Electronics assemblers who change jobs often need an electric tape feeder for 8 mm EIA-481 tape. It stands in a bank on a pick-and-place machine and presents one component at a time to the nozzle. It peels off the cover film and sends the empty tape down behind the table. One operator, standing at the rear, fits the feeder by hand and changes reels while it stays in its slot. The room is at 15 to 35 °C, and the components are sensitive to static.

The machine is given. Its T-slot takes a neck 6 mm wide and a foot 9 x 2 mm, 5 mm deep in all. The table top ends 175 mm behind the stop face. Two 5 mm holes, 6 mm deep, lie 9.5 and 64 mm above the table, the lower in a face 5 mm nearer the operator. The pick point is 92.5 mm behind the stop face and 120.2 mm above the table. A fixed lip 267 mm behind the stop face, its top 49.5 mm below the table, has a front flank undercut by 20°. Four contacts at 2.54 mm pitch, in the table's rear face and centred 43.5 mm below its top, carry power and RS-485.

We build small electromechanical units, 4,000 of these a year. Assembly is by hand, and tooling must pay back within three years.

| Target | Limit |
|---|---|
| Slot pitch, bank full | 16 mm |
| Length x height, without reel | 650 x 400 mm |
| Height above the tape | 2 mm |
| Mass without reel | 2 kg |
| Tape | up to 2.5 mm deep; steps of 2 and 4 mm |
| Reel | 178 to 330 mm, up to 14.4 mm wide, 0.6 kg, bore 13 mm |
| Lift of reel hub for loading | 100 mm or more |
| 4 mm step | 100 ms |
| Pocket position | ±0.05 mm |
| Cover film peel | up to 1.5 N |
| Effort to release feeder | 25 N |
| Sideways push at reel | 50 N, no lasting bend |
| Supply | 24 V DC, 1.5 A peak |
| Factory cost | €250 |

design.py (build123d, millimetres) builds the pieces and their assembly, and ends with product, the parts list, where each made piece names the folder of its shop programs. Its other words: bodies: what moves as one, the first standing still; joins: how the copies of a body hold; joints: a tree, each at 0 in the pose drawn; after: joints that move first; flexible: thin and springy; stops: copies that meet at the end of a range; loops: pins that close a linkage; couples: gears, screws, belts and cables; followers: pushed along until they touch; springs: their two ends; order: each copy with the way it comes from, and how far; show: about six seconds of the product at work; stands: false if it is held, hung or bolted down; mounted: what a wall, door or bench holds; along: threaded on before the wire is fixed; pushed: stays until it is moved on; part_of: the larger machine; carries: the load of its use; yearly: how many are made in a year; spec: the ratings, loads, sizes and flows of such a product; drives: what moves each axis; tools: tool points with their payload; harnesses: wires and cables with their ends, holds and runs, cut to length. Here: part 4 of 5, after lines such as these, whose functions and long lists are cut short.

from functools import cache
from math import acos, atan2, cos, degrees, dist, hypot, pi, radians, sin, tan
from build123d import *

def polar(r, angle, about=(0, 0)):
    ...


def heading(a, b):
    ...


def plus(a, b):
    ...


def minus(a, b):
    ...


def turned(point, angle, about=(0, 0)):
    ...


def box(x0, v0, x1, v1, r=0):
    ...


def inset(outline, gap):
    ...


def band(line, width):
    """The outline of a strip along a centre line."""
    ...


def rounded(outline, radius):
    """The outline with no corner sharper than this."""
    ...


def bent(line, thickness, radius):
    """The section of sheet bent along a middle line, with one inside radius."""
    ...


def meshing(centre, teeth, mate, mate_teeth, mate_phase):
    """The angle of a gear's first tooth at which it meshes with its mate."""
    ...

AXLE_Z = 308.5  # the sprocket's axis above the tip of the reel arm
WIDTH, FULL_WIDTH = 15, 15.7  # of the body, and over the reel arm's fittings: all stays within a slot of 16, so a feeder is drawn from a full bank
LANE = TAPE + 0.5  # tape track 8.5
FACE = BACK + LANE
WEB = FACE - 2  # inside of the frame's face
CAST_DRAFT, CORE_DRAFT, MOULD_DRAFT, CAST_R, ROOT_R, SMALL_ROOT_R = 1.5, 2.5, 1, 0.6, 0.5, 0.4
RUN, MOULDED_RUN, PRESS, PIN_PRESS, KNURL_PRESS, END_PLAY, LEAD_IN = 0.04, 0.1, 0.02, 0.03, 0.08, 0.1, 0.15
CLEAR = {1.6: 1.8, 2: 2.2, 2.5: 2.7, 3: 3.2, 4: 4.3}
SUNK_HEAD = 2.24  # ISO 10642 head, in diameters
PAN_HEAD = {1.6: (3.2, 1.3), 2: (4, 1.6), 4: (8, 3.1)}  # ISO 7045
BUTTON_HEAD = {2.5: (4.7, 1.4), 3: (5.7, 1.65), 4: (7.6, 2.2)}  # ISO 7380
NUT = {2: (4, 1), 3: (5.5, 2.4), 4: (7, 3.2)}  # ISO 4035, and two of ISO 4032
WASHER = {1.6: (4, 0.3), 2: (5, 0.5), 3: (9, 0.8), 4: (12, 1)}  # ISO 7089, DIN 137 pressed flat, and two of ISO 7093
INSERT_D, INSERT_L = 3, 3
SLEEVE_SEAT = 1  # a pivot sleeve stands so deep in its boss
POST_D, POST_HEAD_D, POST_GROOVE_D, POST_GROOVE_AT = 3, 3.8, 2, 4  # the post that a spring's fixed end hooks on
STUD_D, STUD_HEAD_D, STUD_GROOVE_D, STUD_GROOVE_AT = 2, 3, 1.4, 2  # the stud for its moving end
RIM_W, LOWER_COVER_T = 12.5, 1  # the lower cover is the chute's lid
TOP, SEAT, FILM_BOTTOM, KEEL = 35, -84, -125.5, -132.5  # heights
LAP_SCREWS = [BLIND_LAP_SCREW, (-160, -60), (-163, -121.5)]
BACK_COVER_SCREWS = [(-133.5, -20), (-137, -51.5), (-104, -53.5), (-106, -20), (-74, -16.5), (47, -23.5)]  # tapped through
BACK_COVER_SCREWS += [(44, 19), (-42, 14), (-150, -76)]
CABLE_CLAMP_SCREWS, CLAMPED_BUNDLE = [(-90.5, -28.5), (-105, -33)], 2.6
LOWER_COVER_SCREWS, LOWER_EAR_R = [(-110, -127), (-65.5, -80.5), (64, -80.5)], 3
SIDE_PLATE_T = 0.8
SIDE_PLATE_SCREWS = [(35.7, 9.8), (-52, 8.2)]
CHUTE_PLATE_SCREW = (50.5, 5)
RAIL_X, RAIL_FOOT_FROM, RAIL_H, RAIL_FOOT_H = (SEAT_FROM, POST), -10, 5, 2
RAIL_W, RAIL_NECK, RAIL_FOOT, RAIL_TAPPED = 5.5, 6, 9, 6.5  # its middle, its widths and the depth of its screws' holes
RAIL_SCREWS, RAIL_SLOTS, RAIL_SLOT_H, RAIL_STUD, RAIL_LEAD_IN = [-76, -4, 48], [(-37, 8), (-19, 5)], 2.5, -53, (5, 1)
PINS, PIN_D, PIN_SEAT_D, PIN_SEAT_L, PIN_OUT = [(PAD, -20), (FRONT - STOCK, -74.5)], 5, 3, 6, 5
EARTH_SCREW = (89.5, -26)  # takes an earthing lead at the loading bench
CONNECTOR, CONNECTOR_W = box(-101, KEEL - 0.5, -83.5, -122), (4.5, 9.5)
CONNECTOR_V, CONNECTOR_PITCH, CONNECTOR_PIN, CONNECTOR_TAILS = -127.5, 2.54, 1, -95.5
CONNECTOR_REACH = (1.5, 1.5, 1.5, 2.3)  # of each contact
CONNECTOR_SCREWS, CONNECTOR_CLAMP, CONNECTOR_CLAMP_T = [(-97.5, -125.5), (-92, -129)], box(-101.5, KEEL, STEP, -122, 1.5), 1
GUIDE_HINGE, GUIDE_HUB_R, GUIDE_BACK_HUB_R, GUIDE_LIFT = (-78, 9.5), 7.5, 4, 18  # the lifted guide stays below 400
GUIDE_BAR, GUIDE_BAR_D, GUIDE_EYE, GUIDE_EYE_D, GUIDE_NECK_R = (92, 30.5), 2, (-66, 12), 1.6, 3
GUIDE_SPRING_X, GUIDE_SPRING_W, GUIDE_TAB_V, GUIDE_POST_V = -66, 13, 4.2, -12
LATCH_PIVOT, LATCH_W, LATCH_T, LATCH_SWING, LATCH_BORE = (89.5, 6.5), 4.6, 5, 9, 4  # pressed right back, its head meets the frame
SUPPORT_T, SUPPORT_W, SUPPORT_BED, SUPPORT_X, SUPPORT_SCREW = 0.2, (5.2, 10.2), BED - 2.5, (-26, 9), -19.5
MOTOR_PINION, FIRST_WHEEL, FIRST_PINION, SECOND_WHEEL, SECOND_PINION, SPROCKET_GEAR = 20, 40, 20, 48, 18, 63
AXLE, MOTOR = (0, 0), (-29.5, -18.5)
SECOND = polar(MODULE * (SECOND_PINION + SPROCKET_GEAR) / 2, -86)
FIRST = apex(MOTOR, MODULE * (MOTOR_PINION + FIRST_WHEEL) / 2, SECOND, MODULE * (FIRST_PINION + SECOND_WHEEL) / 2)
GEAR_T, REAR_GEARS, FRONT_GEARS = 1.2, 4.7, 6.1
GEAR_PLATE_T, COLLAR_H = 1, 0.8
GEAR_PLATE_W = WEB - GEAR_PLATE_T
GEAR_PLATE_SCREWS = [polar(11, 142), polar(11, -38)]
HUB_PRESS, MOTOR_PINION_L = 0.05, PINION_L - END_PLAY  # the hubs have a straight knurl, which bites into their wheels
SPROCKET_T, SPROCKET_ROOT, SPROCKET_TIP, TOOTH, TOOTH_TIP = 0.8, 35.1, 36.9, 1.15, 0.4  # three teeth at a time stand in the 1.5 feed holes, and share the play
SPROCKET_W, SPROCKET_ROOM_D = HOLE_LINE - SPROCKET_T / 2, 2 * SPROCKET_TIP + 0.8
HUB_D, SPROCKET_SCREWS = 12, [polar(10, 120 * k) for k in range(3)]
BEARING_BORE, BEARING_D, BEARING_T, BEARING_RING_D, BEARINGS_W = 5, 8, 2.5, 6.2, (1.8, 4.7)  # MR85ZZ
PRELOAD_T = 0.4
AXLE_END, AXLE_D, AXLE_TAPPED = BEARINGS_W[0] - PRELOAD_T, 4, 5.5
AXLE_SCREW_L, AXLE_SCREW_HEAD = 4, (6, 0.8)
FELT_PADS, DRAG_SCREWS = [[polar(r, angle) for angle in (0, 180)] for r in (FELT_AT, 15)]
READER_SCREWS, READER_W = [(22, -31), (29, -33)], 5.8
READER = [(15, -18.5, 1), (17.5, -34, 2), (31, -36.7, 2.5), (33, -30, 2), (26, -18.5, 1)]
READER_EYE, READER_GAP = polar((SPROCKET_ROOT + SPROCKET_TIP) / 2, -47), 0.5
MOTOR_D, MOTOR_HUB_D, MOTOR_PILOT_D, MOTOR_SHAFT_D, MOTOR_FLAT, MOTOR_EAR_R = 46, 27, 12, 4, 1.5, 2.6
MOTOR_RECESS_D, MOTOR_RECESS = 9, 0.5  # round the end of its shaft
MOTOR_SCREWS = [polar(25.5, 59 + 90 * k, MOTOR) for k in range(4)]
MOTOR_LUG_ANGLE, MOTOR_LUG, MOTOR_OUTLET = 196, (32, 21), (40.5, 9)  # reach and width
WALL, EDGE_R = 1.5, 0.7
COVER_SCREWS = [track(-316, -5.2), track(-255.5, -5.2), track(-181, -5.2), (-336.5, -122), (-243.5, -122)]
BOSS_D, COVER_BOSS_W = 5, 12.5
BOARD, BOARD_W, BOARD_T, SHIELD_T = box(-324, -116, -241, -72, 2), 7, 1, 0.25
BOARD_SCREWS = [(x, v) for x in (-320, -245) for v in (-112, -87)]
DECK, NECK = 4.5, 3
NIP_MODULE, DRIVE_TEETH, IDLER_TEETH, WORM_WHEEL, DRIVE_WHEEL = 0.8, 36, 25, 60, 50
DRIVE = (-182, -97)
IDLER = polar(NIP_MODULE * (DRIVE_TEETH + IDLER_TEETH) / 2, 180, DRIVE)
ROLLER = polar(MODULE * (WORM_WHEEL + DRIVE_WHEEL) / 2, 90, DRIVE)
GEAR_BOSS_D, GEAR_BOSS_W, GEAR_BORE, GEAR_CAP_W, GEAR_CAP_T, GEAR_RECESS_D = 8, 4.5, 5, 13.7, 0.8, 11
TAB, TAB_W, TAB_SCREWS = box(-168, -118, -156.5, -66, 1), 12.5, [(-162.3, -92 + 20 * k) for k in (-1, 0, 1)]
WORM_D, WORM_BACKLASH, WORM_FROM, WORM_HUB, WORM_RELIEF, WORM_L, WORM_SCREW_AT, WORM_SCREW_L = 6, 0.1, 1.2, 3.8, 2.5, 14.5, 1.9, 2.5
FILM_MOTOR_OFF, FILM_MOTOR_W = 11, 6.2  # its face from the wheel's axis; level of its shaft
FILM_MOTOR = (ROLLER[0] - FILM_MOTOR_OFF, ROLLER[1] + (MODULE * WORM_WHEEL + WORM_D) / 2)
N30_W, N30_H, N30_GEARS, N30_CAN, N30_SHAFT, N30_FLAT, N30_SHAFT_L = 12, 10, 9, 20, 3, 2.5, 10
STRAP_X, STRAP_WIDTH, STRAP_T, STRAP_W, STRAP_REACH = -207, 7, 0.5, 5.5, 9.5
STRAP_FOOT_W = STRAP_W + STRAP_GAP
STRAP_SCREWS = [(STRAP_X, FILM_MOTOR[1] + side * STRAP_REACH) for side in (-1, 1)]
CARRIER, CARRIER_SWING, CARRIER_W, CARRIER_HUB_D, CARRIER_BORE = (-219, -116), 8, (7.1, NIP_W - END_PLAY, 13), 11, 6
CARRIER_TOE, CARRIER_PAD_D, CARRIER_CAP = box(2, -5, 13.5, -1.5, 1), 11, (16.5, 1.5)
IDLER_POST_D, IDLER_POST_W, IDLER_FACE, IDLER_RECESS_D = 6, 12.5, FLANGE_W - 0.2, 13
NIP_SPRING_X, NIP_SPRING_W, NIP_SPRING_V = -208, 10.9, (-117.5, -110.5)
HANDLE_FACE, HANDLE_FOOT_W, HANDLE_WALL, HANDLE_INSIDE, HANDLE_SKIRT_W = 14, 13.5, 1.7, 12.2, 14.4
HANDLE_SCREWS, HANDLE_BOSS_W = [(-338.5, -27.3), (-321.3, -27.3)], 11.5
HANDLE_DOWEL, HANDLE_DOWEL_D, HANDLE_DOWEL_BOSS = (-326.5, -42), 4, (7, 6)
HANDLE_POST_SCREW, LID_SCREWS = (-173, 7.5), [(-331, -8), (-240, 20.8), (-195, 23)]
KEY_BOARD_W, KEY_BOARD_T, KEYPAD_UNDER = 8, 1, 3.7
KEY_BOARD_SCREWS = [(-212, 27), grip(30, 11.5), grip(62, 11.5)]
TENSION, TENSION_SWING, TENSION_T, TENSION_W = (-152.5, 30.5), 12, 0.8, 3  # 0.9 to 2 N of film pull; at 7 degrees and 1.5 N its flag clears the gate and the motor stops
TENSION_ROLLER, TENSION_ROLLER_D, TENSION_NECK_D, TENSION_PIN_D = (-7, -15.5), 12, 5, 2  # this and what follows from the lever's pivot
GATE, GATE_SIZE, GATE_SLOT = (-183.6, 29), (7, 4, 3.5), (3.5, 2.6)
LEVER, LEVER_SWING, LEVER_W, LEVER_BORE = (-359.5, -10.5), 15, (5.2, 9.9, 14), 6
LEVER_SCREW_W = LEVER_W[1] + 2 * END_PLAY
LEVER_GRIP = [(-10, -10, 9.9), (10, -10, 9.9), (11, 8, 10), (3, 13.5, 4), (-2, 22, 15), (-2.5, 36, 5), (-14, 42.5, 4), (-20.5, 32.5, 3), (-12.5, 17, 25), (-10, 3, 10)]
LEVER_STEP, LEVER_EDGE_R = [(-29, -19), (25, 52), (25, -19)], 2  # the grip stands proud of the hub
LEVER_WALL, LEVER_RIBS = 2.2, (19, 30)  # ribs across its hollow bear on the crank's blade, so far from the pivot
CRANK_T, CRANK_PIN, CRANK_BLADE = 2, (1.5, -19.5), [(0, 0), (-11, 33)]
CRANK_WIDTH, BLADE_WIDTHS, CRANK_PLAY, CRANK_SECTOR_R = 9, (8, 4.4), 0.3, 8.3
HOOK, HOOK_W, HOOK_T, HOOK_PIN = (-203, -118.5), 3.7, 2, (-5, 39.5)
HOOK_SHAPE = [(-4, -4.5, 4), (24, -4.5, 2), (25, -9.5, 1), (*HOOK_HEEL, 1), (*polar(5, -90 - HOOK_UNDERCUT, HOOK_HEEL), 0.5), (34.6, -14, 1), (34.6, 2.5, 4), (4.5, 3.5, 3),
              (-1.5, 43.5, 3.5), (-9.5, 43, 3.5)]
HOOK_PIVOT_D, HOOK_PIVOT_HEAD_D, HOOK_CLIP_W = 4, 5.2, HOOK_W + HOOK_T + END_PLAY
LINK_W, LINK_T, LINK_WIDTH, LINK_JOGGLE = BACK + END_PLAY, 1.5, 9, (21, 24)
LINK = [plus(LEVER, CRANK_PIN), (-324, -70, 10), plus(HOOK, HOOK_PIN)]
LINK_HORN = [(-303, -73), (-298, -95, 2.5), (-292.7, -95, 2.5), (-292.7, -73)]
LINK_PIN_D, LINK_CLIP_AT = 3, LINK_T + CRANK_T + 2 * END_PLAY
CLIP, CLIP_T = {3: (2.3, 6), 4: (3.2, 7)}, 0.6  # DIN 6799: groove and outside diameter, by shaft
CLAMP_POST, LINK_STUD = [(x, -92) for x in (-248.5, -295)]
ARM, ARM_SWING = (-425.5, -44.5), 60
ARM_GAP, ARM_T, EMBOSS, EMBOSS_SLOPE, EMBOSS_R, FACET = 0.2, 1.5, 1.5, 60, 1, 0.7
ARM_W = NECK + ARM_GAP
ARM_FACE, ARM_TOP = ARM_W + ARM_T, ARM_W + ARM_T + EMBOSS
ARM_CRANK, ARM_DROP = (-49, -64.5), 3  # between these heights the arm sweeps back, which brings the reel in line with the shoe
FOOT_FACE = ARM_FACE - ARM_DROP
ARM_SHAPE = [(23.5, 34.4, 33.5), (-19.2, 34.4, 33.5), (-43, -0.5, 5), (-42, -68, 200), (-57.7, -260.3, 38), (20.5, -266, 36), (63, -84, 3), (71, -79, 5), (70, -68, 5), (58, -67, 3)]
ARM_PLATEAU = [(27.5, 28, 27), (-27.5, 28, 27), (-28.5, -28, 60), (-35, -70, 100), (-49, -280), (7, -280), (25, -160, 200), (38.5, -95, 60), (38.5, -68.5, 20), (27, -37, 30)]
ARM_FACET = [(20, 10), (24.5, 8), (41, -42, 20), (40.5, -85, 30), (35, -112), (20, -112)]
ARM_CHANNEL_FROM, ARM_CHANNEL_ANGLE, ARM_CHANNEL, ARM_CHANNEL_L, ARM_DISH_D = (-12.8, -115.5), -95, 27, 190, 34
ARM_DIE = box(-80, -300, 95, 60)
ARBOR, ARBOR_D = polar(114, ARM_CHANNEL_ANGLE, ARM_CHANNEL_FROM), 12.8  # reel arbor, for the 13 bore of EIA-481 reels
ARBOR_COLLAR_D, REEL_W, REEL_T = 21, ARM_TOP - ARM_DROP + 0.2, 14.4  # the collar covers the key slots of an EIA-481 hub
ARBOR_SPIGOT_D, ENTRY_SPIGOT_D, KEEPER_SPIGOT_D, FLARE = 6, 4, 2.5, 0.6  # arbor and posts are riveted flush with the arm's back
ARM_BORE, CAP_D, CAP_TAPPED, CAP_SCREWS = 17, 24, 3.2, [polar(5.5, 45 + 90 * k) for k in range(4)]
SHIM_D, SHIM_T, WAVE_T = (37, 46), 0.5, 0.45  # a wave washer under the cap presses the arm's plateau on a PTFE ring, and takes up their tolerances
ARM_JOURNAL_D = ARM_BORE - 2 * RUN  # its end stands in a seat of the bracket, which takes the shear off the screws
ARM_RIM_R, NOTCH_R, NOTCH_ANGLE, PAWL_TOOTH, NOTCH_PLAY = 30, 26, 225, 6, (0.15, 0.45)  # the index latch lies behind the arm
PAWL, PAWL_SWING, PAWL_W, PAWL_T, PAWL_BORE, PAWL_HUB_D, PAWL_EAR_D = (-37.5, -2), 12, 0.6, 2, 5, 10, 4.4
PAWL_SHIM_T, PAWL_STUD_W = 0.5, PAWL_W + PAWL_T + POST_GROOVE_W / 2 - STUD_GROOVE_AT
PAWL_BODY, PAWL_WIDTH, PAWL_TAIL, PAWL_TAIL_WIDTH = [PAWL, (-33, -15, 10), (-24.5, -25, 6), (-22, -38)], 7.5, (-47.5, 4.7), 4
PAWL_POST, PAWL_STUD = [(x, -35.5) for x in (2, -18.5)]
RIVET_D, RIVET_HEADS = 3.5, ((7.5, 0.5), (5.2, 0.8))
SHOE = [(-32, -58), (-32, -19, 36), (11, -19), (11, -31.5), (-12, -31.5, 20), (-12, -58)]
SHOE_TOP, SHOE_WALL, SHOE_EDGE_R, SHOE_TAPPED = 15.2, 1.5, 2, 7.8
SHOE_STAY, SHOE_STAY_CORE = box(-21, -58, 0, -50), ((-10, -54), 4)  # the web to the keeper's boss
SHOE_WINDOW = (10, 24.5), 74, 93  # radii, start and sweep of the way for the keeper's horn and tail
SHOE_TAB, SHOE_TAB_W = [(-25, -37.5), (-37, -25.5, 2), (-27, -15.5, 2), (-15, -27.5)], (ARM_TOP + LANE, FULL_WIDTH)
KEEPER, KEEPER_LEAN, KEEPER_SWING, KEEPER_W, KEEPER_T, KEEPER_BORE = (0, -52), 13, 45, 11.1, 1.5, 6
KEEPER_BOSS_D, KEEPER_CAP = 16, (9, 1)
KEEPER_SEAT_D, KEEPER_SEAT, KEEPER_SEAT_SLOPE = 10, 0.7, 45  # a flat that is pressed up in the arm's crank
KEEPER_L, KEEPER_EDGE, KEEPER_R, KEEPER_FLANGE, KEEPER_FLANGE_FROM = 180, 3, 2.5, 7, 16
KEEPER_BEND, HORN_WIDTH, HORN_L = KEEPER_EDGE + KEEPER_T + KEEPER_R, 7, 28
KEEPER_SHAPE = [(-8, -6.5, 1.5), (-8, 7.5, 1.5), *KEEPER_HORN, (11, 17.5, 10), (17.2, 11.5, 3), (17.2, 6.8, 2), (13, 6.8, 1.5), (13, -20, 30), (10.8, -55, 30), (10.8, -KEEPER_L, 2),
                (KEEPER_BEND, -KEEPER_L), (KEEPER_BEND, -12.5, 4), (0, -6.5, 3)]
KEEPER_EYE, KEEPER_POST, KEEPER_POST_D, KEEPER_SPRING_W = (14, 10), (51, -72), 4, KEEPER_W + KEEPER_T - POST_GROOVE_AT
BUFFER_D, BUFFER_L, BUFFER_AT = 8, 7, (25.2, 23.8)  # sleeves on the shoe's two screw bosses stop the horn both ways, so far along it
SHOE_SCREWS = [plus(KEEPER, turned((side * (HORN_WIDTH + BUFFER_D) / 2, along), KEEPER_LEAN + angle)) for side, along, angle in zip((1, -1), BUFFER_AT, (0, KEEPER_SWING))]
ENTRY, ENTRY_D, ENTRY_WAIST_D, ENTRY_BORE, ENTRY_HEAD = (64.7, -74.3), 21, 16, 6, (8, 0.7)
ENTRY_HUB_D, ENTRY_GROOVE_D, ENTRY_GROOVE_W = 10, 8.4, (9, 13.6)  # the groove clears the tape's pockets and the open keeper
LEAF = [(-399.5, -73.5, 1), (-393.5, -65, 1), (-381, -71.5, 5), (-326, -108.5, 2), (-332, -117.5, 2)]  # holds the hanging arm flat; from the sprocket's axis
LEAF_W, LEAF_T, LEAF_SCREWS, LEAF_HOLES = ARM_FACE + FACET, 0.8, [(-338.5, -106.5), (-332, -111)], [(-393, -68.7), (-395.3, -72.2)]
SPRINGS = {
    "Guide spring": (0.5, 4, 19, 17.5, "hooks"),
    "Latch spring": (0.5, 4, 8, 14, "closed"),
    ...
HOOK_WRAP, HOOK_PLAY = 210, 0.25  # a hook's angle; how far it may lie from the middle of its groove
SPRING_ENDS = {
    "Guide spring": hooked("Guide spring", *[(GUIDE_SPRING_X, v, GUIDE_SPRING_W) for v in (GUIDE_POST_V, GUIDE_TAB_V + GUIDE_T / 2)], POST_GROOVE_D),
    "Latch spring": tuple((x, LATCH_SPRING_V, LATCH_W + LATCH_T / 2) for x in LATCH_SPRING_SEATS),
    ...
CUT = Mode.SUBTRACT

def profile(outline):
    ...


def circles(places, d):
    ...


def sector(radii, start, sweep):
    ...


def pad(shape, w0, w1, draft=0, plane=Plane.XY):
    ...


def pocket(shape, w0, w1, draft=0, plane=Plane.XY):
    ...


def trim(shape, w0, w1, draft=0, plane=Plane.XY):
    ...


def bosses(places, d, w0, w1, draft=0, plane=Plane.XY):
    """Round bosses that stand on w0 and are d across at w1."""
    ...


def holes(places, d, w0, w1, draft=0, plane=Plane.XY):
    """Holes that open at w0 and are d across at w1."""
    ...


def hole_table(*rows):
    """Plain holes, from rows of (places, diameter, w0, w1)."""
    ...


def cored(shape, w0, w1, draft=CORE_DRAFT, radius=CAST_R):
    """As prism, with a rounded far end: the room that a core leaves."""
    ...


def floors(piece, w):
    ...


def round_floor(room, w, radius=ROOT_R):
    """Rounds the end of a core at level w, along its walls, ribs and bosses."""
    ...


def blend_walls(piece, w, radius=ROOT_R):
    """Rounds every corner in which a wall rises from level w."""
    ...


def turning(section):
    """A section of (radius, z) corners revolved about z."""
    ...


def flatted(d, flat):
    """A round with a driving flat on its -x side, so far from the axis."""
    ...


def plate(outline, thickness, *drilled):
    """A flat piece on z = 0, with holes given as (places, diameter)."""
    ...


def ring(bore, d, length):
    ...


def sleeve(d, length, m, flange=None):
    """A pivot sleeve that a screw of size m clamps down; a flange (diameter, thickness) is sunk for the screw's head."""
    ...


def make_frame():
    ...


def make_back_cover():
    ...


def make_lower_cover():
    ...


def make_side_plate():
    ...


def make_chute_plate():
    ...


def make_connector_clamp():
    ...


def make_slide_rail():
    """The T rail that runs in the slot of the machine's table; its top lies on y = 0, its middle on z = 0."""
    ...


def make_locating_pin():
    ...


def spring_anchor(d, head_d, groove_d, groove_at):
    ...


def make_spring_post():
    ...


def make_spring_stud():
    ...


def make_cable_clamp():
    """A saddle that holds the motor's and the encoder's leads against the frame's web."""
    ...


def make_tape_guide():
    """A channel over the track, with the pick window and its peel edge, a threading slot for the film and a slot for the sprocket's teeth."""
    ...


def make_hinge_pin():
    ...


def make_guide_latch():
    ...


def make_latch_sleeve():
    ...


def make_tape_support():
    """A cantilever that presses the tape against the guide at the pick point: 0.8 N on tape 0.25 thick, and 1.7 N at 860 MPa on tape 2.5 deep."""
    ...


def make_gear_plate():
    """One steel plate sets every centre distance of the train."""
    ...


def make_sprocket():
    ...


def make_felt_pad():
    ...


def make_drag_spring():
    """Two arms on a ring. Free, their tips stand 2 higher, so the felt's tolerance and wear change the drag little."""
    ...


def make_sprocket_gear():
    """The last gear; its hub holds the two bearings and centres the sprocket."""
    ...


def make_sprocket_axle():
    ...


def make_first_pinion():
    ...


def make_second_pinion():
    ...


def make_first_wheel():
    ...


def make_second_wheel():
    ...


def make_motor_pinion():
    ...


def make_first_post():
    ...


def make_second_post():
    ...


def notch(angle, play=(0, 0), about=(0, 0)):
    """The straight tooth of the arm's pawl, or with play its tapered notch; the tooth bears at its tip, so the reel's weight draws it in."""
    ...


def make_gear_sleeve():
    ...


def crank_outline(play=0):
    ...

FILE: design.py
def lever_room():
    """The hollow under hub and grip, round its ribs."""
    under, roof, way = LEVER_W[0], LEVER_W[2] - LEVER_WALL, heading(*CRANK_BLADE)
    with BuildPart() as room:
        pad(rounded(inset(LEVER_GRIP, LEVER_WALL), 1), under, roof, 2 * MOULD_DRAFT)
        pocket(inset(LEVER_STEP, -LEVER_WALL / 2), roof, under + CRANK_T, 30)
        for r in LEVER_RIBS:
            pocket(band([turned((r, side * 15), way) for side in (-1, 1)], WALL), roof, under, MOULD_DRAFT)
        round_floor(room, roof)
    return room.part


def make_clamp_lever():
    under, hub, top = LEVER_W
    with BuildPart() as lever:
        pad(LEVER_GRIP, under, top, 2 * MOULD_DRAFT)
        fillet(lever.faces().sort_by(Axis.Z)[-1].edges(), LEVER_EDGE_R)
        pocket(LEVER_STEP, top, hub, 30)
        add(lever_room(), mode=CUT)
        pocket(crank_outline(CRANK_PLAY), under, under + CRANK_T)
        holes([AXLE], LEVER_BORE + MOULDED_RUN, under, top)
    return lever.part


def make_lever_sleeve():
    return sleeve(LEVER_BORE - RUN, LEVER_SCREW_W - LEVER_W[0] + END_PLAY + SLEEVE_SEAT, 4)


def make_clamp_link():
    """It steps down under the level of the lead pad, where the tape enters, and runs behind the board to the hook."""
    way, low = heading(*LINK[:2]), LINK_W + LINK_T / 2
    high = LEVER_W[0] - END_PLAY - LINK_T / 2
    across = Plane((*LINK[0], 0), (*polar(1, way), 0), (*polar(1, way - 90), 0))
    with BuildPart() as link:
        pad(band(LINK, LINK_WIDTH), 0, WIDTH)
        bosses([LINK[0], LINK[2]], LINK_WIDTH, 0, WIDTH)
        pad(LINK_HORN, 0, WIDTH)
        trim(bent([(-10, high), (LINK_JOGGLE[0], high), (LINK_JOGGLE[1], low), (200, low)], LINK_T, LINK_T), -120, 30, plane=across)
        holes([LINK[0], LINK[2]], LINK_PIN_D, 0, WIDTH)
        holes([LINK_STUD], STUD_D, 0, WIDTH)
    return link.part


def make_clamp_hook():
    """Its nose of 30 degrees rides over the lip of the table. The heel wedges behind the lip and pushes the feeder onto its pins;
    a pull on the heel passes only 5 from the pivot, so it does not lift the hook."""
    return plate(HOOK_SHAPE, HOOK_T, ([AXLE], HOOK_PIVOT_D + 0.1), ([HOOK_PIN], LINK_PIN_D + 0.1))


def clip_end(d, groove):
    """The section of a pin from the groove of its E-clip to its end."""
    r, neck, top = (d + PIN_PRESS) / 2, CLIP[d][0] / 2, groove + CLIP_T + 0.05
    return [(r, groove), (neck, groove), (neck, top), (r, top), (r, top + 0.5), (r - 0.2, top + 0.7), (0, top + 0.7)]


def make_link_pin():
    r = (LINK_PIN_D + PIN_PRESS) / 2
    return turning([(0, 0), (r - 0.1, 0), (r, 0.2), *clip_end(LINK_PIN_D, LINK_CLIP_AT)])


def make_hook_pin():
    """Pressed through the whole boss from the back, up to its sunk head."""
    r, head = (HOOK_PIVOT_D + PIN_PRESS) / 2, HOOK_PIVOT_HEAD_D / 2
    return turning([(0, 0), (head - LEAD_IN, 0), (head - LEAD_IN, LEAD_IN), (r, head - r), *clip_end(HOOK_PIVOT_D, HOOK_CLIP_W)])


# ---- Reel arm
PAWL_STOP = turned(polar(PAWL_WIDTH / 2 + 1, heading(*PAWL_BODY[2:]) - 90, polar(4, heading(*PAWL_BODY[2:]), PAWL_BODY[2])), -PAWL_SWING, PAWL)
ARM_RIVETS = [([ARBOR], ARBOR_SPIGOT_D), ([ENTRY], ENTRY_SPIGOT_D), ([KEEPER_POST], KEEPER_SPIGOT_D)]
ARM_HOLES = [([KEEPER], CLEAR[3]), (SHOE_SCREWS, CLEAR[2.5])]
ARM_FITS = [([AXLE], ARM_BORE), ([PAWL], RIVET_D), ([PAWL_POST], POST_D), ([PAWL_STOP], 2 - PRESS)]


def emboss(outline, height, back, *hollows):
    """A raised field on the arm's front or back, with its creases rounded."""
    inside, outside = EMBOSS_R, EMBOSS_R + ARM_T
    with BuildPart() as field:
        pad(outline, 0, height, EMBOSS_SLOPE)
        for hollow in hollows:
            pocket(hollow, height, 0, EMBOSS_SLOPE)
        pad(ARM_DIE, -10, 0)
        fillet(floors(field, height).edges(), inside if back else outside)
        blend_walls(field, 0, outside if back else inside)
    return field.part


def cranked(form):
    """The form with its foot swept back in one smooth wave."""
    top, foot = ARM_CRANK
    stations = [(top + (foot - top) * u, ARM_DROP * u**2 * (3 - 2 * u)) for u in (k / 6 for k in range(7))]
    sections = [Pos(0, 0, -drop) * section(form, Plane.XZ.offset(-v), mode=Mode.PRIVATE).face() for v, drop in stations]
    with BuildPart() as swept:
        loft(sections)
        add(form.split(Plane.XZ.offset(-top), Keep.BOTTOM))
        add(Pos(0, 0, -ARM_DROP) * form.split(Plane.XZ.offset(-foot), Keep.TOP))
    return swept.part


@cache
def arm_form(back=False):
    """All that lies behind the arm's embossed front, or its back; z = 0 is that face of its rim, at the pivot."""
    gap, seat_gap = [back * ARM_T * tan(radians(90 - slope) / 2) for slope in (EMBOSS_SLOPE, KEEPER_SEAT_SLOPE)]
    ends, width = [polar(r, ARM_CHANNEL_ANGLE, ARM_CHANNEL_FROM) for r in (-gap, ARM_CHANNEL_L)], ARM_CHANNEL + 2 * gap
    with BuildPart() as flat:
        add(emboss(inset(ARM_PLATEAU, gap), EMBOSS, back, rounded(band(ends, width), width / 2 - 0.25), circles([AXLE], ARM_DISH_D + 2 * gap)))
        add(emboss(inset(ARM_FACET, gap), FACET, back))
    with BuildPart() as form:
        add(cranked(flat.solid()))
        bosses([KEEPER], KEEPER_SEAT_D - 2 * seat_gap, -ARM_DROP, EMBOSS + KEEPER_SEAT, KEEPER_SEAT_SLOPE)
        fillet(floors(form, EMBOSS + KEEPER_SEAT).edges(), EMBOSS_R if back else EMBOSS_R + ARM_T / 2)
    return form.part


def make_reel_arm():
    with BuildPart() as arm:
        add(Pos(0, 0, ARM_T) * arm_form())
        trim(ARM_SHAPE, -2 * ARM_DROP, WIDTH)
        add(arm_form(back=True), mode=CUT)
        hole_table(*[(places, d, -ARM_DROP, WIDTH) for places, d in (*ARM_HOLES, *ARM_RIVETS, *ARM_FITS)])
        for places, d in ARM_RIVETS:
            holes(places, d, -ARM_DROP, FLARE - ARM_DROP, 45)
    return arm.part


def make_arm_pivot():
    """Its cap lies flush with the arm's plateau, as the tape crosses it when the arm is raised."""
    r, under, top = ARM_JOURNAL_D / 2, *[w - NECK + SLEEVE_SEAT for w in (ARM_FACE + WAVE_T, ARM_TOP)]
    with BuildPart() as cap:
        add(turning([(0, 0), (r, 0), (r, under), (CAP_D / 2, under), (CAP_D / 2, top - 0.5), (CAP_D / 2 - 1.2, top), (0, top)]))
        holes(CAP_SCREWS, 2, 0, CAP_TAPPED)
    return cap.part


def spigot(d):
    """The section of a spigot as it is riveted into the arm, whose face is z = 0."""
    return [(0, -ARM_T), (d / 2 + FLARE, -ARM_T), (d / 2, FLARE - ARM_T), (d / 2, 0)]


def make_reel_arbor():
    r, collar, seat, tip = ARBOR_D / 2, ARBOR_COLLAR_D / 2, REEL_W - FOOT_FACE, FULL_WIDTH - FOOT_FACE
    return turning([*spigot(ARBOR_SPIGOT_D), (collar, 0), (collar, seat), (r, seat), (r, tip - 1.2), (r - 2, tip), (0, tip)])


def make_arm_pawl():
    """Locks the arm in either of two notches: hanging, or raised toward the operator."""
    ear = minus(PAWL_STUD, PAWL)
    with BuildPart() as pawl:
        pad(rounded(band([minus(p, PAWL) for p in PAWL_BODY], PAWL_WIDTH), 1), 0, PAWL_T)
        pad(rounded(band([AXLE, minus(PAWL_TAIL, PAWL)], PAWL_TAIL_WIDTH), 1.8), 0, PAWL_T)
        pad([minus(p, PAWL) for p in notch(NOTCH_ANGLE)], 0, PAWL_T)
        bosses([AXLE], PAWL_HUB_D, 0, PAWL_T)
        pad(band([polar(PAWL_EAR_D, 180, ear), ear], PAWL_EAR_D), 0, PAWL_T)
        bosses([ear], PAWL_EAR_D, 0, PAWL_T)
        hole_table(([AXLE], PAWL_BORE, 0, PAWL_T), ([ear], STUD_D, 0, PAWL_T))
    return pawl.part


def rivet_shank():
    """The section of the pawl's rivet from its head to the face of the arm."""
    (head, head_t), r = RIVET_HEADS[0], (PAWL_BORE - 2 * RUN) / 2
    return [(0, 0), (head / 2, 0), (head / 2, head_t), (r, head_t), (r, ARM_W), (RIVET_D / 2, ARM_W), (RIVET_D / 2, ARM_FACE)]


def make_pawl_rivet():
    tail, tail_t = RIVET_HEADS[1]
    return turning([*rivet_shank(), (tail / 2, ARM_FACE), (tail / 2 - 0.4, ARM_FACE + tail_t), (0, ARM_FACE + tail_t)])


def shoe_rooms():
    """The hollow in the shoe's back, and the way through its wall for the keeper's horn and tail."""
    roof = SHOE_TOP - SHOE_WALL
    with BuildPart() as room:
        pad(rounded(inset(SHOE, SHOE_WALL + 0.2), 1.2), ARM_TOP, roof, CAST_DRAFT)
        holes(SHOE_SCREWS, BOSS_D, roof, ARM_TOP, MOULD_DRAFT)
        round_floor(room, roof)
    with BuildPart() as way:
        pad(Pos(*KEEPER) * sector(*SHOE_WINDOW), ARM_TOP, KEEPER_W + KEEPER_T + 0.4, CORE_DRAFT)
        holes(SHOE_SCREWS, BUFFER_D - 1, ARM_TOP, roof)
    return [room.part, way.part]

def shoe_casting():
    """The tape shoe as it leaves the die, which parts at the top of the keeper's boss and rises under the tab."""
    parting, (core, core_d) = KEEPER_W - END_PLAY, SHOE_STAY_CORE
    with BuildPart() as shoe:
        with BuildSketch(mode=Mode.PRIVATE) as foot:
            add([profile(SHOE), profile(SHOE_STAY), circles([KEEPER], KEEPER_BOSS_D)])
            fillet(foot.vertices().sort_by_distance(polar(KEEPER_BOSS_D / 4, 180, KEEPER))[:2], 1)
        pad(foot.sketch, parting, ARM_TOP, MOULD_DRAFT)
        add(cored(SHOE, parting, SHOE_TOP, MOULD_DRAFT, SHOE_EDGE_R))
        pad(profile(inset(SHOE, -END_PLAY)) & profile(SHOE_TAB), SHOE_TAB_W[0], parting, MOULD_DRAFT)
        pad(SHOE_TAB, *SHOE_TAB_W)
        add(shoe_rooms(), mode=CUT)
        add(cored(circles([core], core_d), ARM_TOP, parting - SHOE_WALL), mode=CUT)
        holes([KEEPER], KEEPER_SEAT_D + 1, ARM_TOP, ARM_TOP + KEEPER_SEAT, KEEPER_SEAT_SLOPE)
        holes([KEEPER], 2.2, ARM_TOP, parting, CORE_DRAFT)  # a lead for the drill
    return shoe.part


def make_tape_shoe():
    """Leads the tape from the reel toward the track, under a tab, and carries the keeper's pivot and buffers."""
    with BuildPart() as shoe:
        add(shoe_casting())
        holes([KEEPER], KEEPER_BORE, KEEPER_W, KEEPER_W - END_PLAY - SLEEVE_SEAT)
        holes([KEEPER], CLEAR[3], ARM_TOP, KEEPER_W)
        holes(SHOE_SCREWS, 2.5, ARM_TOP, ARM_TOP + SHOE_TAPPED)
    return shoe.part


def make_reel_keeper():
    """An angle that drops between the reel's flanges and so holds it on the arbor; its flange rides on the tape with 0.5 to 2 N, against overrun."""
    t, edge = KEEPER_T, KEEPER_EDGE + KEEPER_T / 2
    with BuildPart() as keeper:
        pad(KEEPER_SHAPE, 0, t)
        pad(bent([(KEEPER_BEND + t, t / 2), (edge, t / 2), (edge, t - KEEPER_FLANGE)], t, KEEPER_R), KEEPER_FLANGE_FROM, KEEPER_L, plane=Plane.XZ)
        hole_table(([AXLE], KEEPER_BORE, 0, t), ([KEEPER_EYE], POST_D, 0, t))
    return keeper.part


def make_keeper_post():
    with BuildPart() as post:
        add(spring_anchor(KEEPER_POST_D, KEEPER_POST_D, POST_GROOVE_D, KEEPER_SPRING_W - FOOT_FACE))
        add(turning([*spigot(KEEPER_SPIGOT_D), (0, 0)]))
    return post.part


def make_keeper_sleeve():
    return sleeve(KEEPER_BORE - RUN, SLEEVE_SEAT + KEEPER_T + 2 * END_PLAY, 3, KEEPER_CAP)


def make_entry_roller():
    """Its lane is the shoe's."""
    bore, rim, waist, hub, groove = (ENTRY_BORE + MOULDED_RUN) / 2, ENTRY_D / 2, ENTRY_WAIST_D / 2, ENTRY_HUB_D / 2, ENTRY_GROOVE_D / 2
    foot, back, front, top, recess = FOOT_FACE + END_PLAY, ARM_TOP, ARM_TOP + LANE, FULL_WIDTH, FULL_WIDTH - ENTRY_HEAD[1] - END_PLAY
    return turning([(bore, foot), (hub, foot), (hub, back - 1), (rim, back - 1), (rim, back - 0.3), (waist, back),
                    (waist, ENTRY_GROOVE_W[0]), *[(groove, w) for w in ENTRY_GROOVE_W], (waist, ENTRY_GROOVE_W[1]),
                    (waist, front), (rim, front + 0.3), (rim, top - 0.3), (rim - 0.3, top), (waist - 0.5, top), (waist - 1.5, recess), (bore, recess)])


def make_entry_post():
    r, head, top = (ENTRY_BORE - RUN) / 2, ENTRY_HEAD[0] / 2, FULL_WIDTH - FOOT_FACE
    under = top - ENTRY_HEAD[1]
    return turning([*spigot(ENTRY_SPIGOT_D), (r, 0), (r, under), (head, under), (head, top - 0.3), (head - 0.3, top), (0, top)])


def make_arm_leaf():
    return plate(LEAF, LEAF_T, (LEAF_SCREWS, CLEAR[2]), (LEAF_HOLES, 1.6))


# ---- Springs
def spring(name):
    wire, outer, _, _, ends = SPRINGS[name]
    length, r = dist(*SPRING_ENDS[name]), (outer - wire) / 2
    reach = outer - wire / 2 if ends == "hooks" else 0
    with BuildPart() as coil:
        add(turning(box(r - wire / 2, reach, r + wire / 2, length - reach)))
        if reach:
            with BuildLine(Plane.XZ):
                Line((r, reach), (r, outer / 2))
                CenterArc((0, outer / 2), r, 0, -HOOK_WRAP)
            with BuildSketch(Plane.XY.offset(reach)):
                with Locations((r, 0)):
                    Circle((wire - RUN) / 2)
            mirror(sweep(), Plane.XY.offset(length / 2))
    return coil.part


def make_guide_spring():
    return spring("Guide spring")


def make_latch_spring():
    return spring("Latch spring")


def make_nip_spring():
    return spring("Nip spring")


def make_tension_spring():
    return spring("Tension spring")


def make_clamp_spring():
    return spring("Clamp spring")


def make_pawl_spring():
    return spring("Pawl spring")


def make_keeper_spring():
    return spring("Keeper spring")


# ---- Bought units
def motor_ear(screw, centre, play=0):
    r = MOTOR_EAR_R + play
    return rounded(band([centre, polar(r, heading(centre, screw), screw)], 2 * r), r - 0.1)


def make_feed_motor_base():
    """The flat stepper's aluminium base, with its ears and bearing housing; z = 0 is its mounting face."""
    screws = [minus(p, MOTOR) for p in MOTOR_SCREWS]
    with BuildPart() as base:
        bosses([AXLE], MOTOR_D, 0, FACE - WEB)
        for screw in screws:
            pad(motor_ear(screw, AXLE), 0, FACE - WEB)
        bosses([AXLE], MOTOR_HUB_D, 0, WIDTH - WEB)
        bosses([AXLE], MOTOR_PILOT_D - PRESS, END_PLAY - GEAR_PLATE_T, 0)
        holes(screws, CLEAR[2], 0, FACE - WEB)
        holes([AXLE], MOTOR_SHAFT_D + RUN, -GEAR_PLATE_T, WIDTH - WEB)
        holes([AXLE], MOTOR_RECESS_D, WIDTH - WEB, WIDTH - WEB - MOTOR_RECESS)
    return base.part


def make_feed_motor_stator():
    """Its moulded stator ring, with the terminal lug and the outlet of the leads."""
    w0, w1 = FACE - WEB, WIDTH - WEB
    with BuildPart() as stator:
        bosses([AXLE], MOTOR_D, w0, w1)
        fillet(stator.edges().sort_by(Axis.Z)[-1], 0.8)
        for (reach, width), top in ((MOTOR_LUG, w1 - 0.8), (MOTOR_OUTLET, w1 - 1.5)):
            pad(rounded(band([AXLE, polar(reach, MOTOR_LUG_ANGLE)], width), 1.5), w0, top)
        holes([AXLE], MOTOR_HUB_D, w0, w1)
    return stator.part


def make_feed_motor_shaft():
    shoulder = REAR_GEARS + MOTOR_PINION_L - WEB
    with BuildPart() as shaft:
        bosses([AXLE], MOTOR_SHAFT_D, shoulder, WIDTH - WEB - MOTOR_RECESS / 2)
        pad(flatted(MOTOR_SHAFT_D, MOTOR_FLAT), REAR_GEARS - WEB, shoulder)
    return shaft.part


def make_film_motor():
    """N30 gear motor; z = 0 is the front of its gearbox."""
    end = -N30_GEARS - N30_CAN
    with BuildPart() as motor:
        pad(box(-N30_W / 2, -N30_H / 2, N30_W / 2, N30_H / 2), -N30_GEARS, 0)
        bosses([AXLE], 4, 0, 0.8)
        with BuildSketch(Plane.XY.offset(-N30_GEARS)):
            Circle(N30_W / 2)
            Rectangle(N30_W + 1, N30_H, mode=Mode.INTERSECT)
        extrude(amount=-N30_CAN)
        bosses([AXLE], 5, end - 1, end)
        for x in (-4, 4):
            pad(box(x - 0.2, -0.9, x + 0.2, 0.9), end - 3, end)
        holes([AXLE], N30_SHAFT + RUN, 0.8, -4.6)
    return motor.part


def make_film_motor_shaft():
    with BuildPart() as shaft:
        bosses([AXLE], N30_SHAFT, -4.5, N30_SHAFT_L)
        pocket(box(-2, N30_FLAT - N30_SHAFT / 2, 2, 2), 1, N30_SHAFT_L)
    return shaft.part


def make_encoder_reader():
    """A magnetic sensor, which grease and dust do not disturb, reads the very teeth that place the tape."""
    with BuildPart() as reader:
        pad(READER, READER_W + 0.7, WEB)
        pad(box(READER_EYE[0] - 2, READER_EYE[1] - 1.7, READER_EYE[0] + 2, READER_EYE[1] + 1.7), SPROCKET_W + SPROCKET_T + READER_GAP, WEB)
        holes(READER_SCREWS, 2, 0, WEB)
    return reader.part


def make_bearing_inner():
    return ring(BEARING_BORE, BEARING_RING_D, BEARING_T)


def make_bearing_outer():
    return ring(BEARING_RING_D + PRESS, BEARING_D, BEARING_T)


def make_preload_washer():
    return ring(BEARING_BORE + 0.1, BEARING_RING_D - 0.1, PRELOAD_T)


def make_arm_shim():
    return ring(*SHIM_D, SHIM_T)


def make_arm_washer():
    return ring(ARM_BORE + 0.3, CAP_D - 0.3, WAVE_T)


def make_keeper_buffer():
    """As it is stretched over the draft of its boss."""
    return turning([(BOSS_D / 2, 0), (BUFFER_D / 2, 0), (BUFFER_D / 2, BUFFER_L), (BOSS_D / 2 + BUFFER_L * tan(radians(MOULD_DRAFT)), BUFFER_L)])


def make_pawl_shim():
    return ring(PAWL_BORE, PAWL_HUB_D, PAWL_SHIM_T)


def make_axle_screw():
    d, k = AXLE_SCREW_HEAD
    with BuildPart() as screw:
        add(turning([(0, k), (d / 2, k, 0.3), (d / 2, 0), (1.5, 0), *shank(3, AXLE_SCREW_L)]))
        pocket(hexagon(1.5), k, -k)
    return screw.part


def make_light_gate():
    (length, width, height), (slot, depth) = GATE_SIZE, GATE_SLOT
    with BuildPart() as gate:
        pad(box(-length / 2, -width / 2, length / 2, width / 2), 0, height)
        pocket(box(-slot / 2, -width, slot / 2, width), height, height - depth)
    return gate.part


def make_connector():
    """Four sprung contacts face the machine: +24 V, RS-485 A and B, and 0 V, which makes first and breaks last."""
    with BuildPart() as connector:
        pad(CONNECTOR, *CONNECTOR_W)
        for k, reach in enumerate(CONNECTOR_REACH):
            bosses([(CONNECTOR_V + (k - 1.5) * CONNECTOR_PITCH, sum(CONNECTOR_W) / 2)], CONNECTOR_PIN, CONNECTOR[1][0], CONNECTOR[1][0] + reach, plane=Plane.YZ)
        holes(CONNECTOR_SCREWS, CLEAR[2.5], *CONNECTOR_W)
    return connector.part


# ---- Standard parts
def hexagon(across):
    with BuildSketch() as sketch:
        RegularPolygon(across / 2, 6, major_radius=False)
    return sketch.sketch


def shank(m, length):
    return [(m / 2, 0.1 * m - length), (0.4 * m, -length), (0, -length)]


@cache
def make_screw(standard, m, length):
    with BuildPart() as screw:
        if standard == "ISO10642":
            head = SUNK_HEAD * m / 2
            add(turning([(0, 0), (head, 0), (m / 2, m / 2 - head), *shank(m, length)]))
            pocket(hexagon(0.63 * m), 0, -0.44 * m)
        elif standard == "ISO7380":
            d, k = BUTTON_HEAD[m]
            add(turning([(0, k), (0.36 * d, k, k), (d / 2, 0.15 * k), (d / 2, 0), (m / 2, 0), *shank(m, length)]))
            pocket(hexagon(0.63 * m), k, 0.4 * k)
        elif standard == "ISO7045":
            d, k = PAN_HEAD[m]
            add(turning([(0, k), (d / 2, k, 0.55 * k), (d / 2, 0), (m / 2, 0), *shank(m, length)]))
            for half_x, half_y in ((0.5 * m, 0.11 * m), (0.11 * m, 0.5 * m)):
                pocket(box(-half_x, -half_y, half_x, half_y), k, 0.4 * k)
        else:
            add(turning([(0, 0), (m / 2, 0), *shank(m, length)]))
            pocket(hexagon(0.45 * m), 0, -0.4 * m)
    return screw.part


def make_nut(m):
    across, height = NUT[m]
    with BuildPart() as nut:
        add(turning([(m / 2, 0), (across / 2, 0), (0.6 * across, 0.07 * across), (0.6 * across, height - 0.07 * across), (across / 2, height), (m / 2, height)]))
        trim(hexagon(across + 0.01), 0, height)
    return nut.part


@cache
def make_washer(m):
    return ring(CLEAR[m], *WASHER[m])


@cache
def make_dowel(d, length):
    return turning([(0, 0), (0.4 * d, 0), (d / 2, 0.1 * d), (d / 2, length - 0.1 * d), (0.4 * d, length), (0, length)])


def make_insert():
    return turning(box(1, -INSERT_L, INSERT_D / 2, 0))


def make_e_clip(shaft):
    groove, d = CLIP[shaft]
    with BuildPart() as clip:
        add(ring(groove, d, CLIP_T))
        pocket(box(0, -0.4 * groove, d, 0.4 * groove), 0, CLIP_T)
    return clip.part


# ---- Assembly
SIDE = Location((0, 0, AXLE_Z), (90, 0, 0))


def at(place=AXLE, w=0, angle=0):
    return SIDE * Location((*place[:2], w), (0, 0, angle))


def behind(place, w, angle=0):
    """As at, with z toward the back."""
    return at(place, w, angle) * Rot(180, 0, 0)


def edgeways(place, w, angle):
    """With z in the side plane, at that angle, and y toward the viewer."""
    return at(place, w, angle) * Plane.YZ.location


def on_arm(place, w, angle=0):
    return at(plus(ARM, place), w, angle)


def fitted(name):
    start, end = map(Vector, SPRING_ENDS[name])
    return SIDE * Plane(start, (end - start).cross(Vector(0, 0, 1)), end - start).location


SECOND_PHASE = meshing(SECOND, SECOND_PINION, AXLE, SPROCKET_GEAR, 0)
FIRST_PHASE = meshing(FIRST, FIRST_PINION, SECOND, SECOND_WHEEL, SECOND_PHASE)
MOTOR_PHASE = meshing(MOTOR, MOTOR_PINION, FIRST, FIRST_WHEEL, FIRST_PHASE)
DRIVE_PHASE = meshing(DRIVE, DRIVE_WHEEL, ROLLER, WORM_WHEEL, 0)
IDLER_PHASE = meshing(IDLER, IDLER_TEETH, DRIVE, DRIVE_TEETH, DRIVE_PHASE)
CLAMP_MIDDLE = polar(dist(*CABLE_CLAMP_SCREWS) / 2, heading(*CABLE_CLAMP_SCREWS), CABLE_CLAMP_SCREWS[0])
LINK_PINS = [(LINK[0], LEVER_W[0] - END_PLAY - LINK_T), (LINK[2], LINK_W)]

# standard, size, length, places
SCREWS = {
    "Back cover screw": ("ISO10642", 2, 6, [behind(p, 0) for p in BACK_COVER_SCREWS]),
    "Lower cover screw": ("ISO7380", 2.5, 6, [at(p, RIM_W + LOWER_COVER_T) for p in LOWER_COVER_SCREWS]),
    "Side plate screw": ("ISO7045", 2, 4, [at(p, FACE + SIDE_PLATE_T) for p in SIDE_PLATE_SCREWS]),
    "Chute plate screw": ("ISO7380", 3, 6, [at(CHUTE_PLATE_SCREW, RIM_W)]),
    "Rail screw": ("ISO10642", 2.5, 10, [edgeways((x, SEAT - RAIL_H), RAIL_W, -90) for x in RAIL_SCREWS]),
    "Rail stud": ("ISO10642", 2, 5, [at((RAIL_STUD, SEAT - RAIL_H / 2), RAIL_W + RAIL_NECK / 2)]),
    "Earth screw": ("ISO7045", 2, 4, [at(EARTH_SCREW, FACE)]),
    "Connector screw": ("ISO7380", 2.5, 10, [at(p, CONNECTOR_W[1] + CONNECTOR_CLAMP_T) for p in CONNECTOR_SCREWS]),
    "Cable clamp screw": ("ISO7045", 2, 3, [behind(p, WEB - STRAP_T - WASHER[2][1]) for p in CABLE_CLAMP_SCREWS]),
    "Latch screw": ("ISO10642", 2, 10, [at(LATCH_PIVOT, FACE)]),
    "Support screw": ("ISO7045", 1.6, 3, [edgeways((SUPPORT_SCREW, SUPPORT_BED + SUPPORT_T), sum(SUPPORT_W) / 2, 90)]),
    "Gear plate screw": ("ISO7045", 2, 4, [at(p, FACE) for p in GEAR_PLATE_SCREWS]),
    "Feed motor screw": ("ISO7045", 2, 4, [at(p, FACE) for p in MOTOR_SCREWS]),
    "Reader screw": ("ISO7045", 2, 4, [at(p, FACE) for p in READER_SCREWS]),
    "Sprocket screw": ("ISO7045", 1.6, 2.5, [behind(p, SPROCKET_W - WASHER[1.6][1]) for p in SPROCKET_SCREWS]),
    "Drag screw": ("ISO10642", 2, 3, [behind(p, 0) for p in DRAG_SCREWS]),
    "Lap screw": ("ISO10642", 3, 8, [behind(p, 0) for p in LAP_SCREWS]),
    "Cover screw": ("ISO10642", 2.5, 8, [at(p, WIDTH) for p in COVER_SCREWS]),
    "Board screw": ("ISO7045", 2, 6, [at(p, BOARD_W + BOARD_T) for p in BOARD_SCREWS]),
    "Tab screw": ("ISO7380", 2.5, 8, [at(p, TAB_W) for p in TAB_SCREWS]),
    "Gear screw": ("ISO10642", 2.5, 14, [at(p, GEAR_CAP_W + GEAR_CAP_T) for p in (DRIVE, ROLLER)]),
    "Idler screw": ("ISO7380", 3, 6, [at(IDLER, IDLER_POST_W + WASHER[3][1])]),
    "Carrier screw": ("ISO10642", 3, 14, [at(CARRIER, CARRIER_W[2] + END_PLAY + CARRIER_CAP[1])]),
    "Strap screw": ("ISO7045", 2, 5, [at(p, STRAP_FOOT_W + STRAP_T) for p in STRAP_SCREWS]),
    "Worm screw": ("ISO4026", 2, WORM_SCREW_L, [at((FILM_MOTOR[0] + WORM_FROM + WORM_SCREW_AT, FILM_MOTOR[1]), FILM_MOTOR_W + N30_FLAT - N30_SHAFT / 2 + WORM_SCREW_L)]),
    "Handle screw": ("ISO10642", 2.5, 8, [at(p, HANDLE_FACE) for p in HANDLE_SCREWS]),
    "Lid screw": ("ISO10642", 2, 5, [behind(p, 0) for p in LID_SCREWS]),
    "Handle post screw": ("ISO10642", 2, 5, [behind(HANDLE_POST_SCREW, 0)]),
    "Key board screw": ("ISO7045", 2, 4, [behind(p, KEY_BOARD_W) for p in KEY_BOARD_SCREWS]),
    "Lever screw": ("ISO7045", 4, 10, [at(LEVER, LEVER_SCREW_W)]),
    "Pivot screw": ("ISO10642", 2, 4, [behind(plus(ARM, p), 0) for p in CAP_SCREWS]),
    "Shoe screw": ("ISO7380", 2.5, 6, [behind(plus(ARM, p), ARM_W + EMBOSS) for p in SHOE_SCREWS]),
    "Keeper screw": ("ISO10642", 3, 12, [on_arm(KEEPER, KEEPER_W + KEEPER_T + END_PLAY + KEEPER_CAP[1])]),
    "Leaf screw": ("ISO7045", 2, 5, [at(p, LEAF_W + LEAF_T) for p in LEAF_SCREWS]),
}
# ISO 2338: diameter, length, place
DOWELS = {
    "Guide bar": (GUIDE_BAR_D, 12, at(GUIDE_BAR, 2 * END_PLAY)),
    "Nip spring pin": (2, 6, edgeways((NIP_SPRING_X, CARRIER[1] + CARRIER_TOE[0][1]), NIP_SPRING_W, 90)),
    "Handle dowel": (HANDLE_DOWEL_D, 12, at(HANDLE_DOWEL, HANDLE_FOOT_W - 12)),
    "Tension pivot": (TENSION_PIN_D, 12, at(TENSION, 0.3)),
    "Tension roller pin": (TENSION_PIN_D, 12, at(plus(TENSION, TENSION_ROLLER), TENSION_W)),
    "Pawl stop pin": (2, 4, on_arm(PAWL_STOP, ARM_FACE - 4)),
}


def screws(name):
    return [place * make_screw(*SCREWS[name][:3]) for place in SCREWS[name][3]]


def dowel(name):
    return DOWELS[name][2] * make_dowel(*DOWELS[name][:2])


if __name__ == "__main__":
    post, spring_stud, buffer = make_spring_post(), make_spring_stud(), make_keeper_buffer()
    pin, link_pin, clip, insert, gear_sleeve = make_locating_pin(), make_link_pin(), make_e_clip(LINK_PIN_D), make_insert(), make_gear_sleeve()
    inner, outer, felt = make_bearing_inner(), make_bearing_outer(), make_felt_pad()
    assembly = Compound(children=[
        at() * make_frame(),  # Frame-1
        at() * make_back_cover(),  # Back cover-1
        at(w=RIM_W) * make_lower_cover(),  # Lower cover-1
        at(w=FACE) * make_side_plate(),  # Side plate-1
        at(w=FACE) * make_chute_plate(),  # Chute plate-1
        at((0, SEAT), RAIL_W) * make_slide_rail(),  # Slide rail-1
        *[edgeways(p, RAIL_W, 0) * pin for p in PINS],  # Locating pin
        at() * make_connector(),  # Connector-1
        at(w=CONNECTOR_W[1]) * make_connector_clamp(),  # Connector clamp-1
        behind(CLAMP_MIDDLE, WEB, heading(*CABLE_CLAMP_SCREWS)) * make_cable_clamp(),  # Cable clamp-1
        *[behind(p, WEB - STRAP_T) * make_washer(2) for p in CABLE_CLAMP_SCREWS],  # Cable clamp washer
        at() * make_tape_guide(),  # Tape guide-1
        dowel("Guide bar"),  # Guide bar-1
        at(GUIDE_HINGE) * make_hinge_pin(),  # Hinge pin-1
        at((GUIDE_SPRING_X, GUIDE_POST_V), GUIDE_SPRING_W - POST_GROOVE_AT) * post,  # Spring post-1
        fitted("Guide spring") * make_guide_spring(),  # Guide spring-1
        at(LATCH_PIVOT, LATCH_W) * make_guide_latch(),  # Guide latch-1
        at(LATCH_PIVOT, LATCH_W - END_PLAY - SLEEVE_SEAT) * make_latch_sleeve(),  # Latch sleeve-1
        fitted("Latch spring") * make_latch_spring(),  # Latch spring-1
        at() * make_tape_support(),  # Tape support-1
        at(w=GEAR_PLATE_W) * make_gear_plate(),  # Gear plate-1
        at(MOTOR, WEB) * make_feed_motor_base(),  # Feed motor base-1
        at(MOTOR, WEB) * make_feed_motor_stator(),  # Feed motor stator-1
        at(MOTOR, WEB, MOTOR_PHASE) * make_feed_motor_shaft(),  # Feed motor shaft-1
        at(MOTOR, REAR_GEARS, MOTOR_PHASE) * make_motor_pinion(),  # Motor pinion-1
        at(FIRST, REAR_GEARS, FIRST_PHASE) * make_first_wheel(),  # First wheel-1
        at(FIRST, REAR_GEARS, FIRST_PHASE) * make_first_pinion(),  # First pinion-1
        at(FIRST) * make_first_post(),  # First post-1
        at(SECOND, FRONT_GEARS, SECOND_PHASE) * make_second_wheel(),  # Second wheel-1
        at(SECOND, REAR_GEARS, SECOND_PHASE) * make_second_pinion(),  # Second pinion-1
        at(SECOND) * make_second_post(),  # Second post-1
        at(SECOND, FACE) * make_washer(3),  # Post washer-1
        at(SECOND, FACE + WASHER[3][1]) * make_nut(3),  # Post nut-1
        at() * make_sprocket_axle(),  # Sprocket axle-1
        at(w=FACE) * make_washer(4),  # Axle washer-1
        at(w=FACE + WASHER[4][1]) * make_nut(4),  # Axle nut-1
        *[at(w=w) * inner for w in BEARINGS_W],  # Bearing inner ring
        *[at(w=w) * outer for w in BEARINGS_W],  # Bearing outer ring
        at(w=AXLE_END) * make_preload_washer(),  # Preload washer-1
        behind(AXLE, AXLE_END) * make_axle_screw(),  # Axle screw-1
        at() * make_sprocket_gear(),  # Sprocket gear-1
        at(w=SPROCKET_W) * make_sprocket(),  # Sprocket-1
        *[behind(p, SPROCKET_W) * make_washer(1.6) for p in SPROCKET_SCREWS],  # Sprocket washer
        at() * make_drag_spring(),  # Drag spring-1
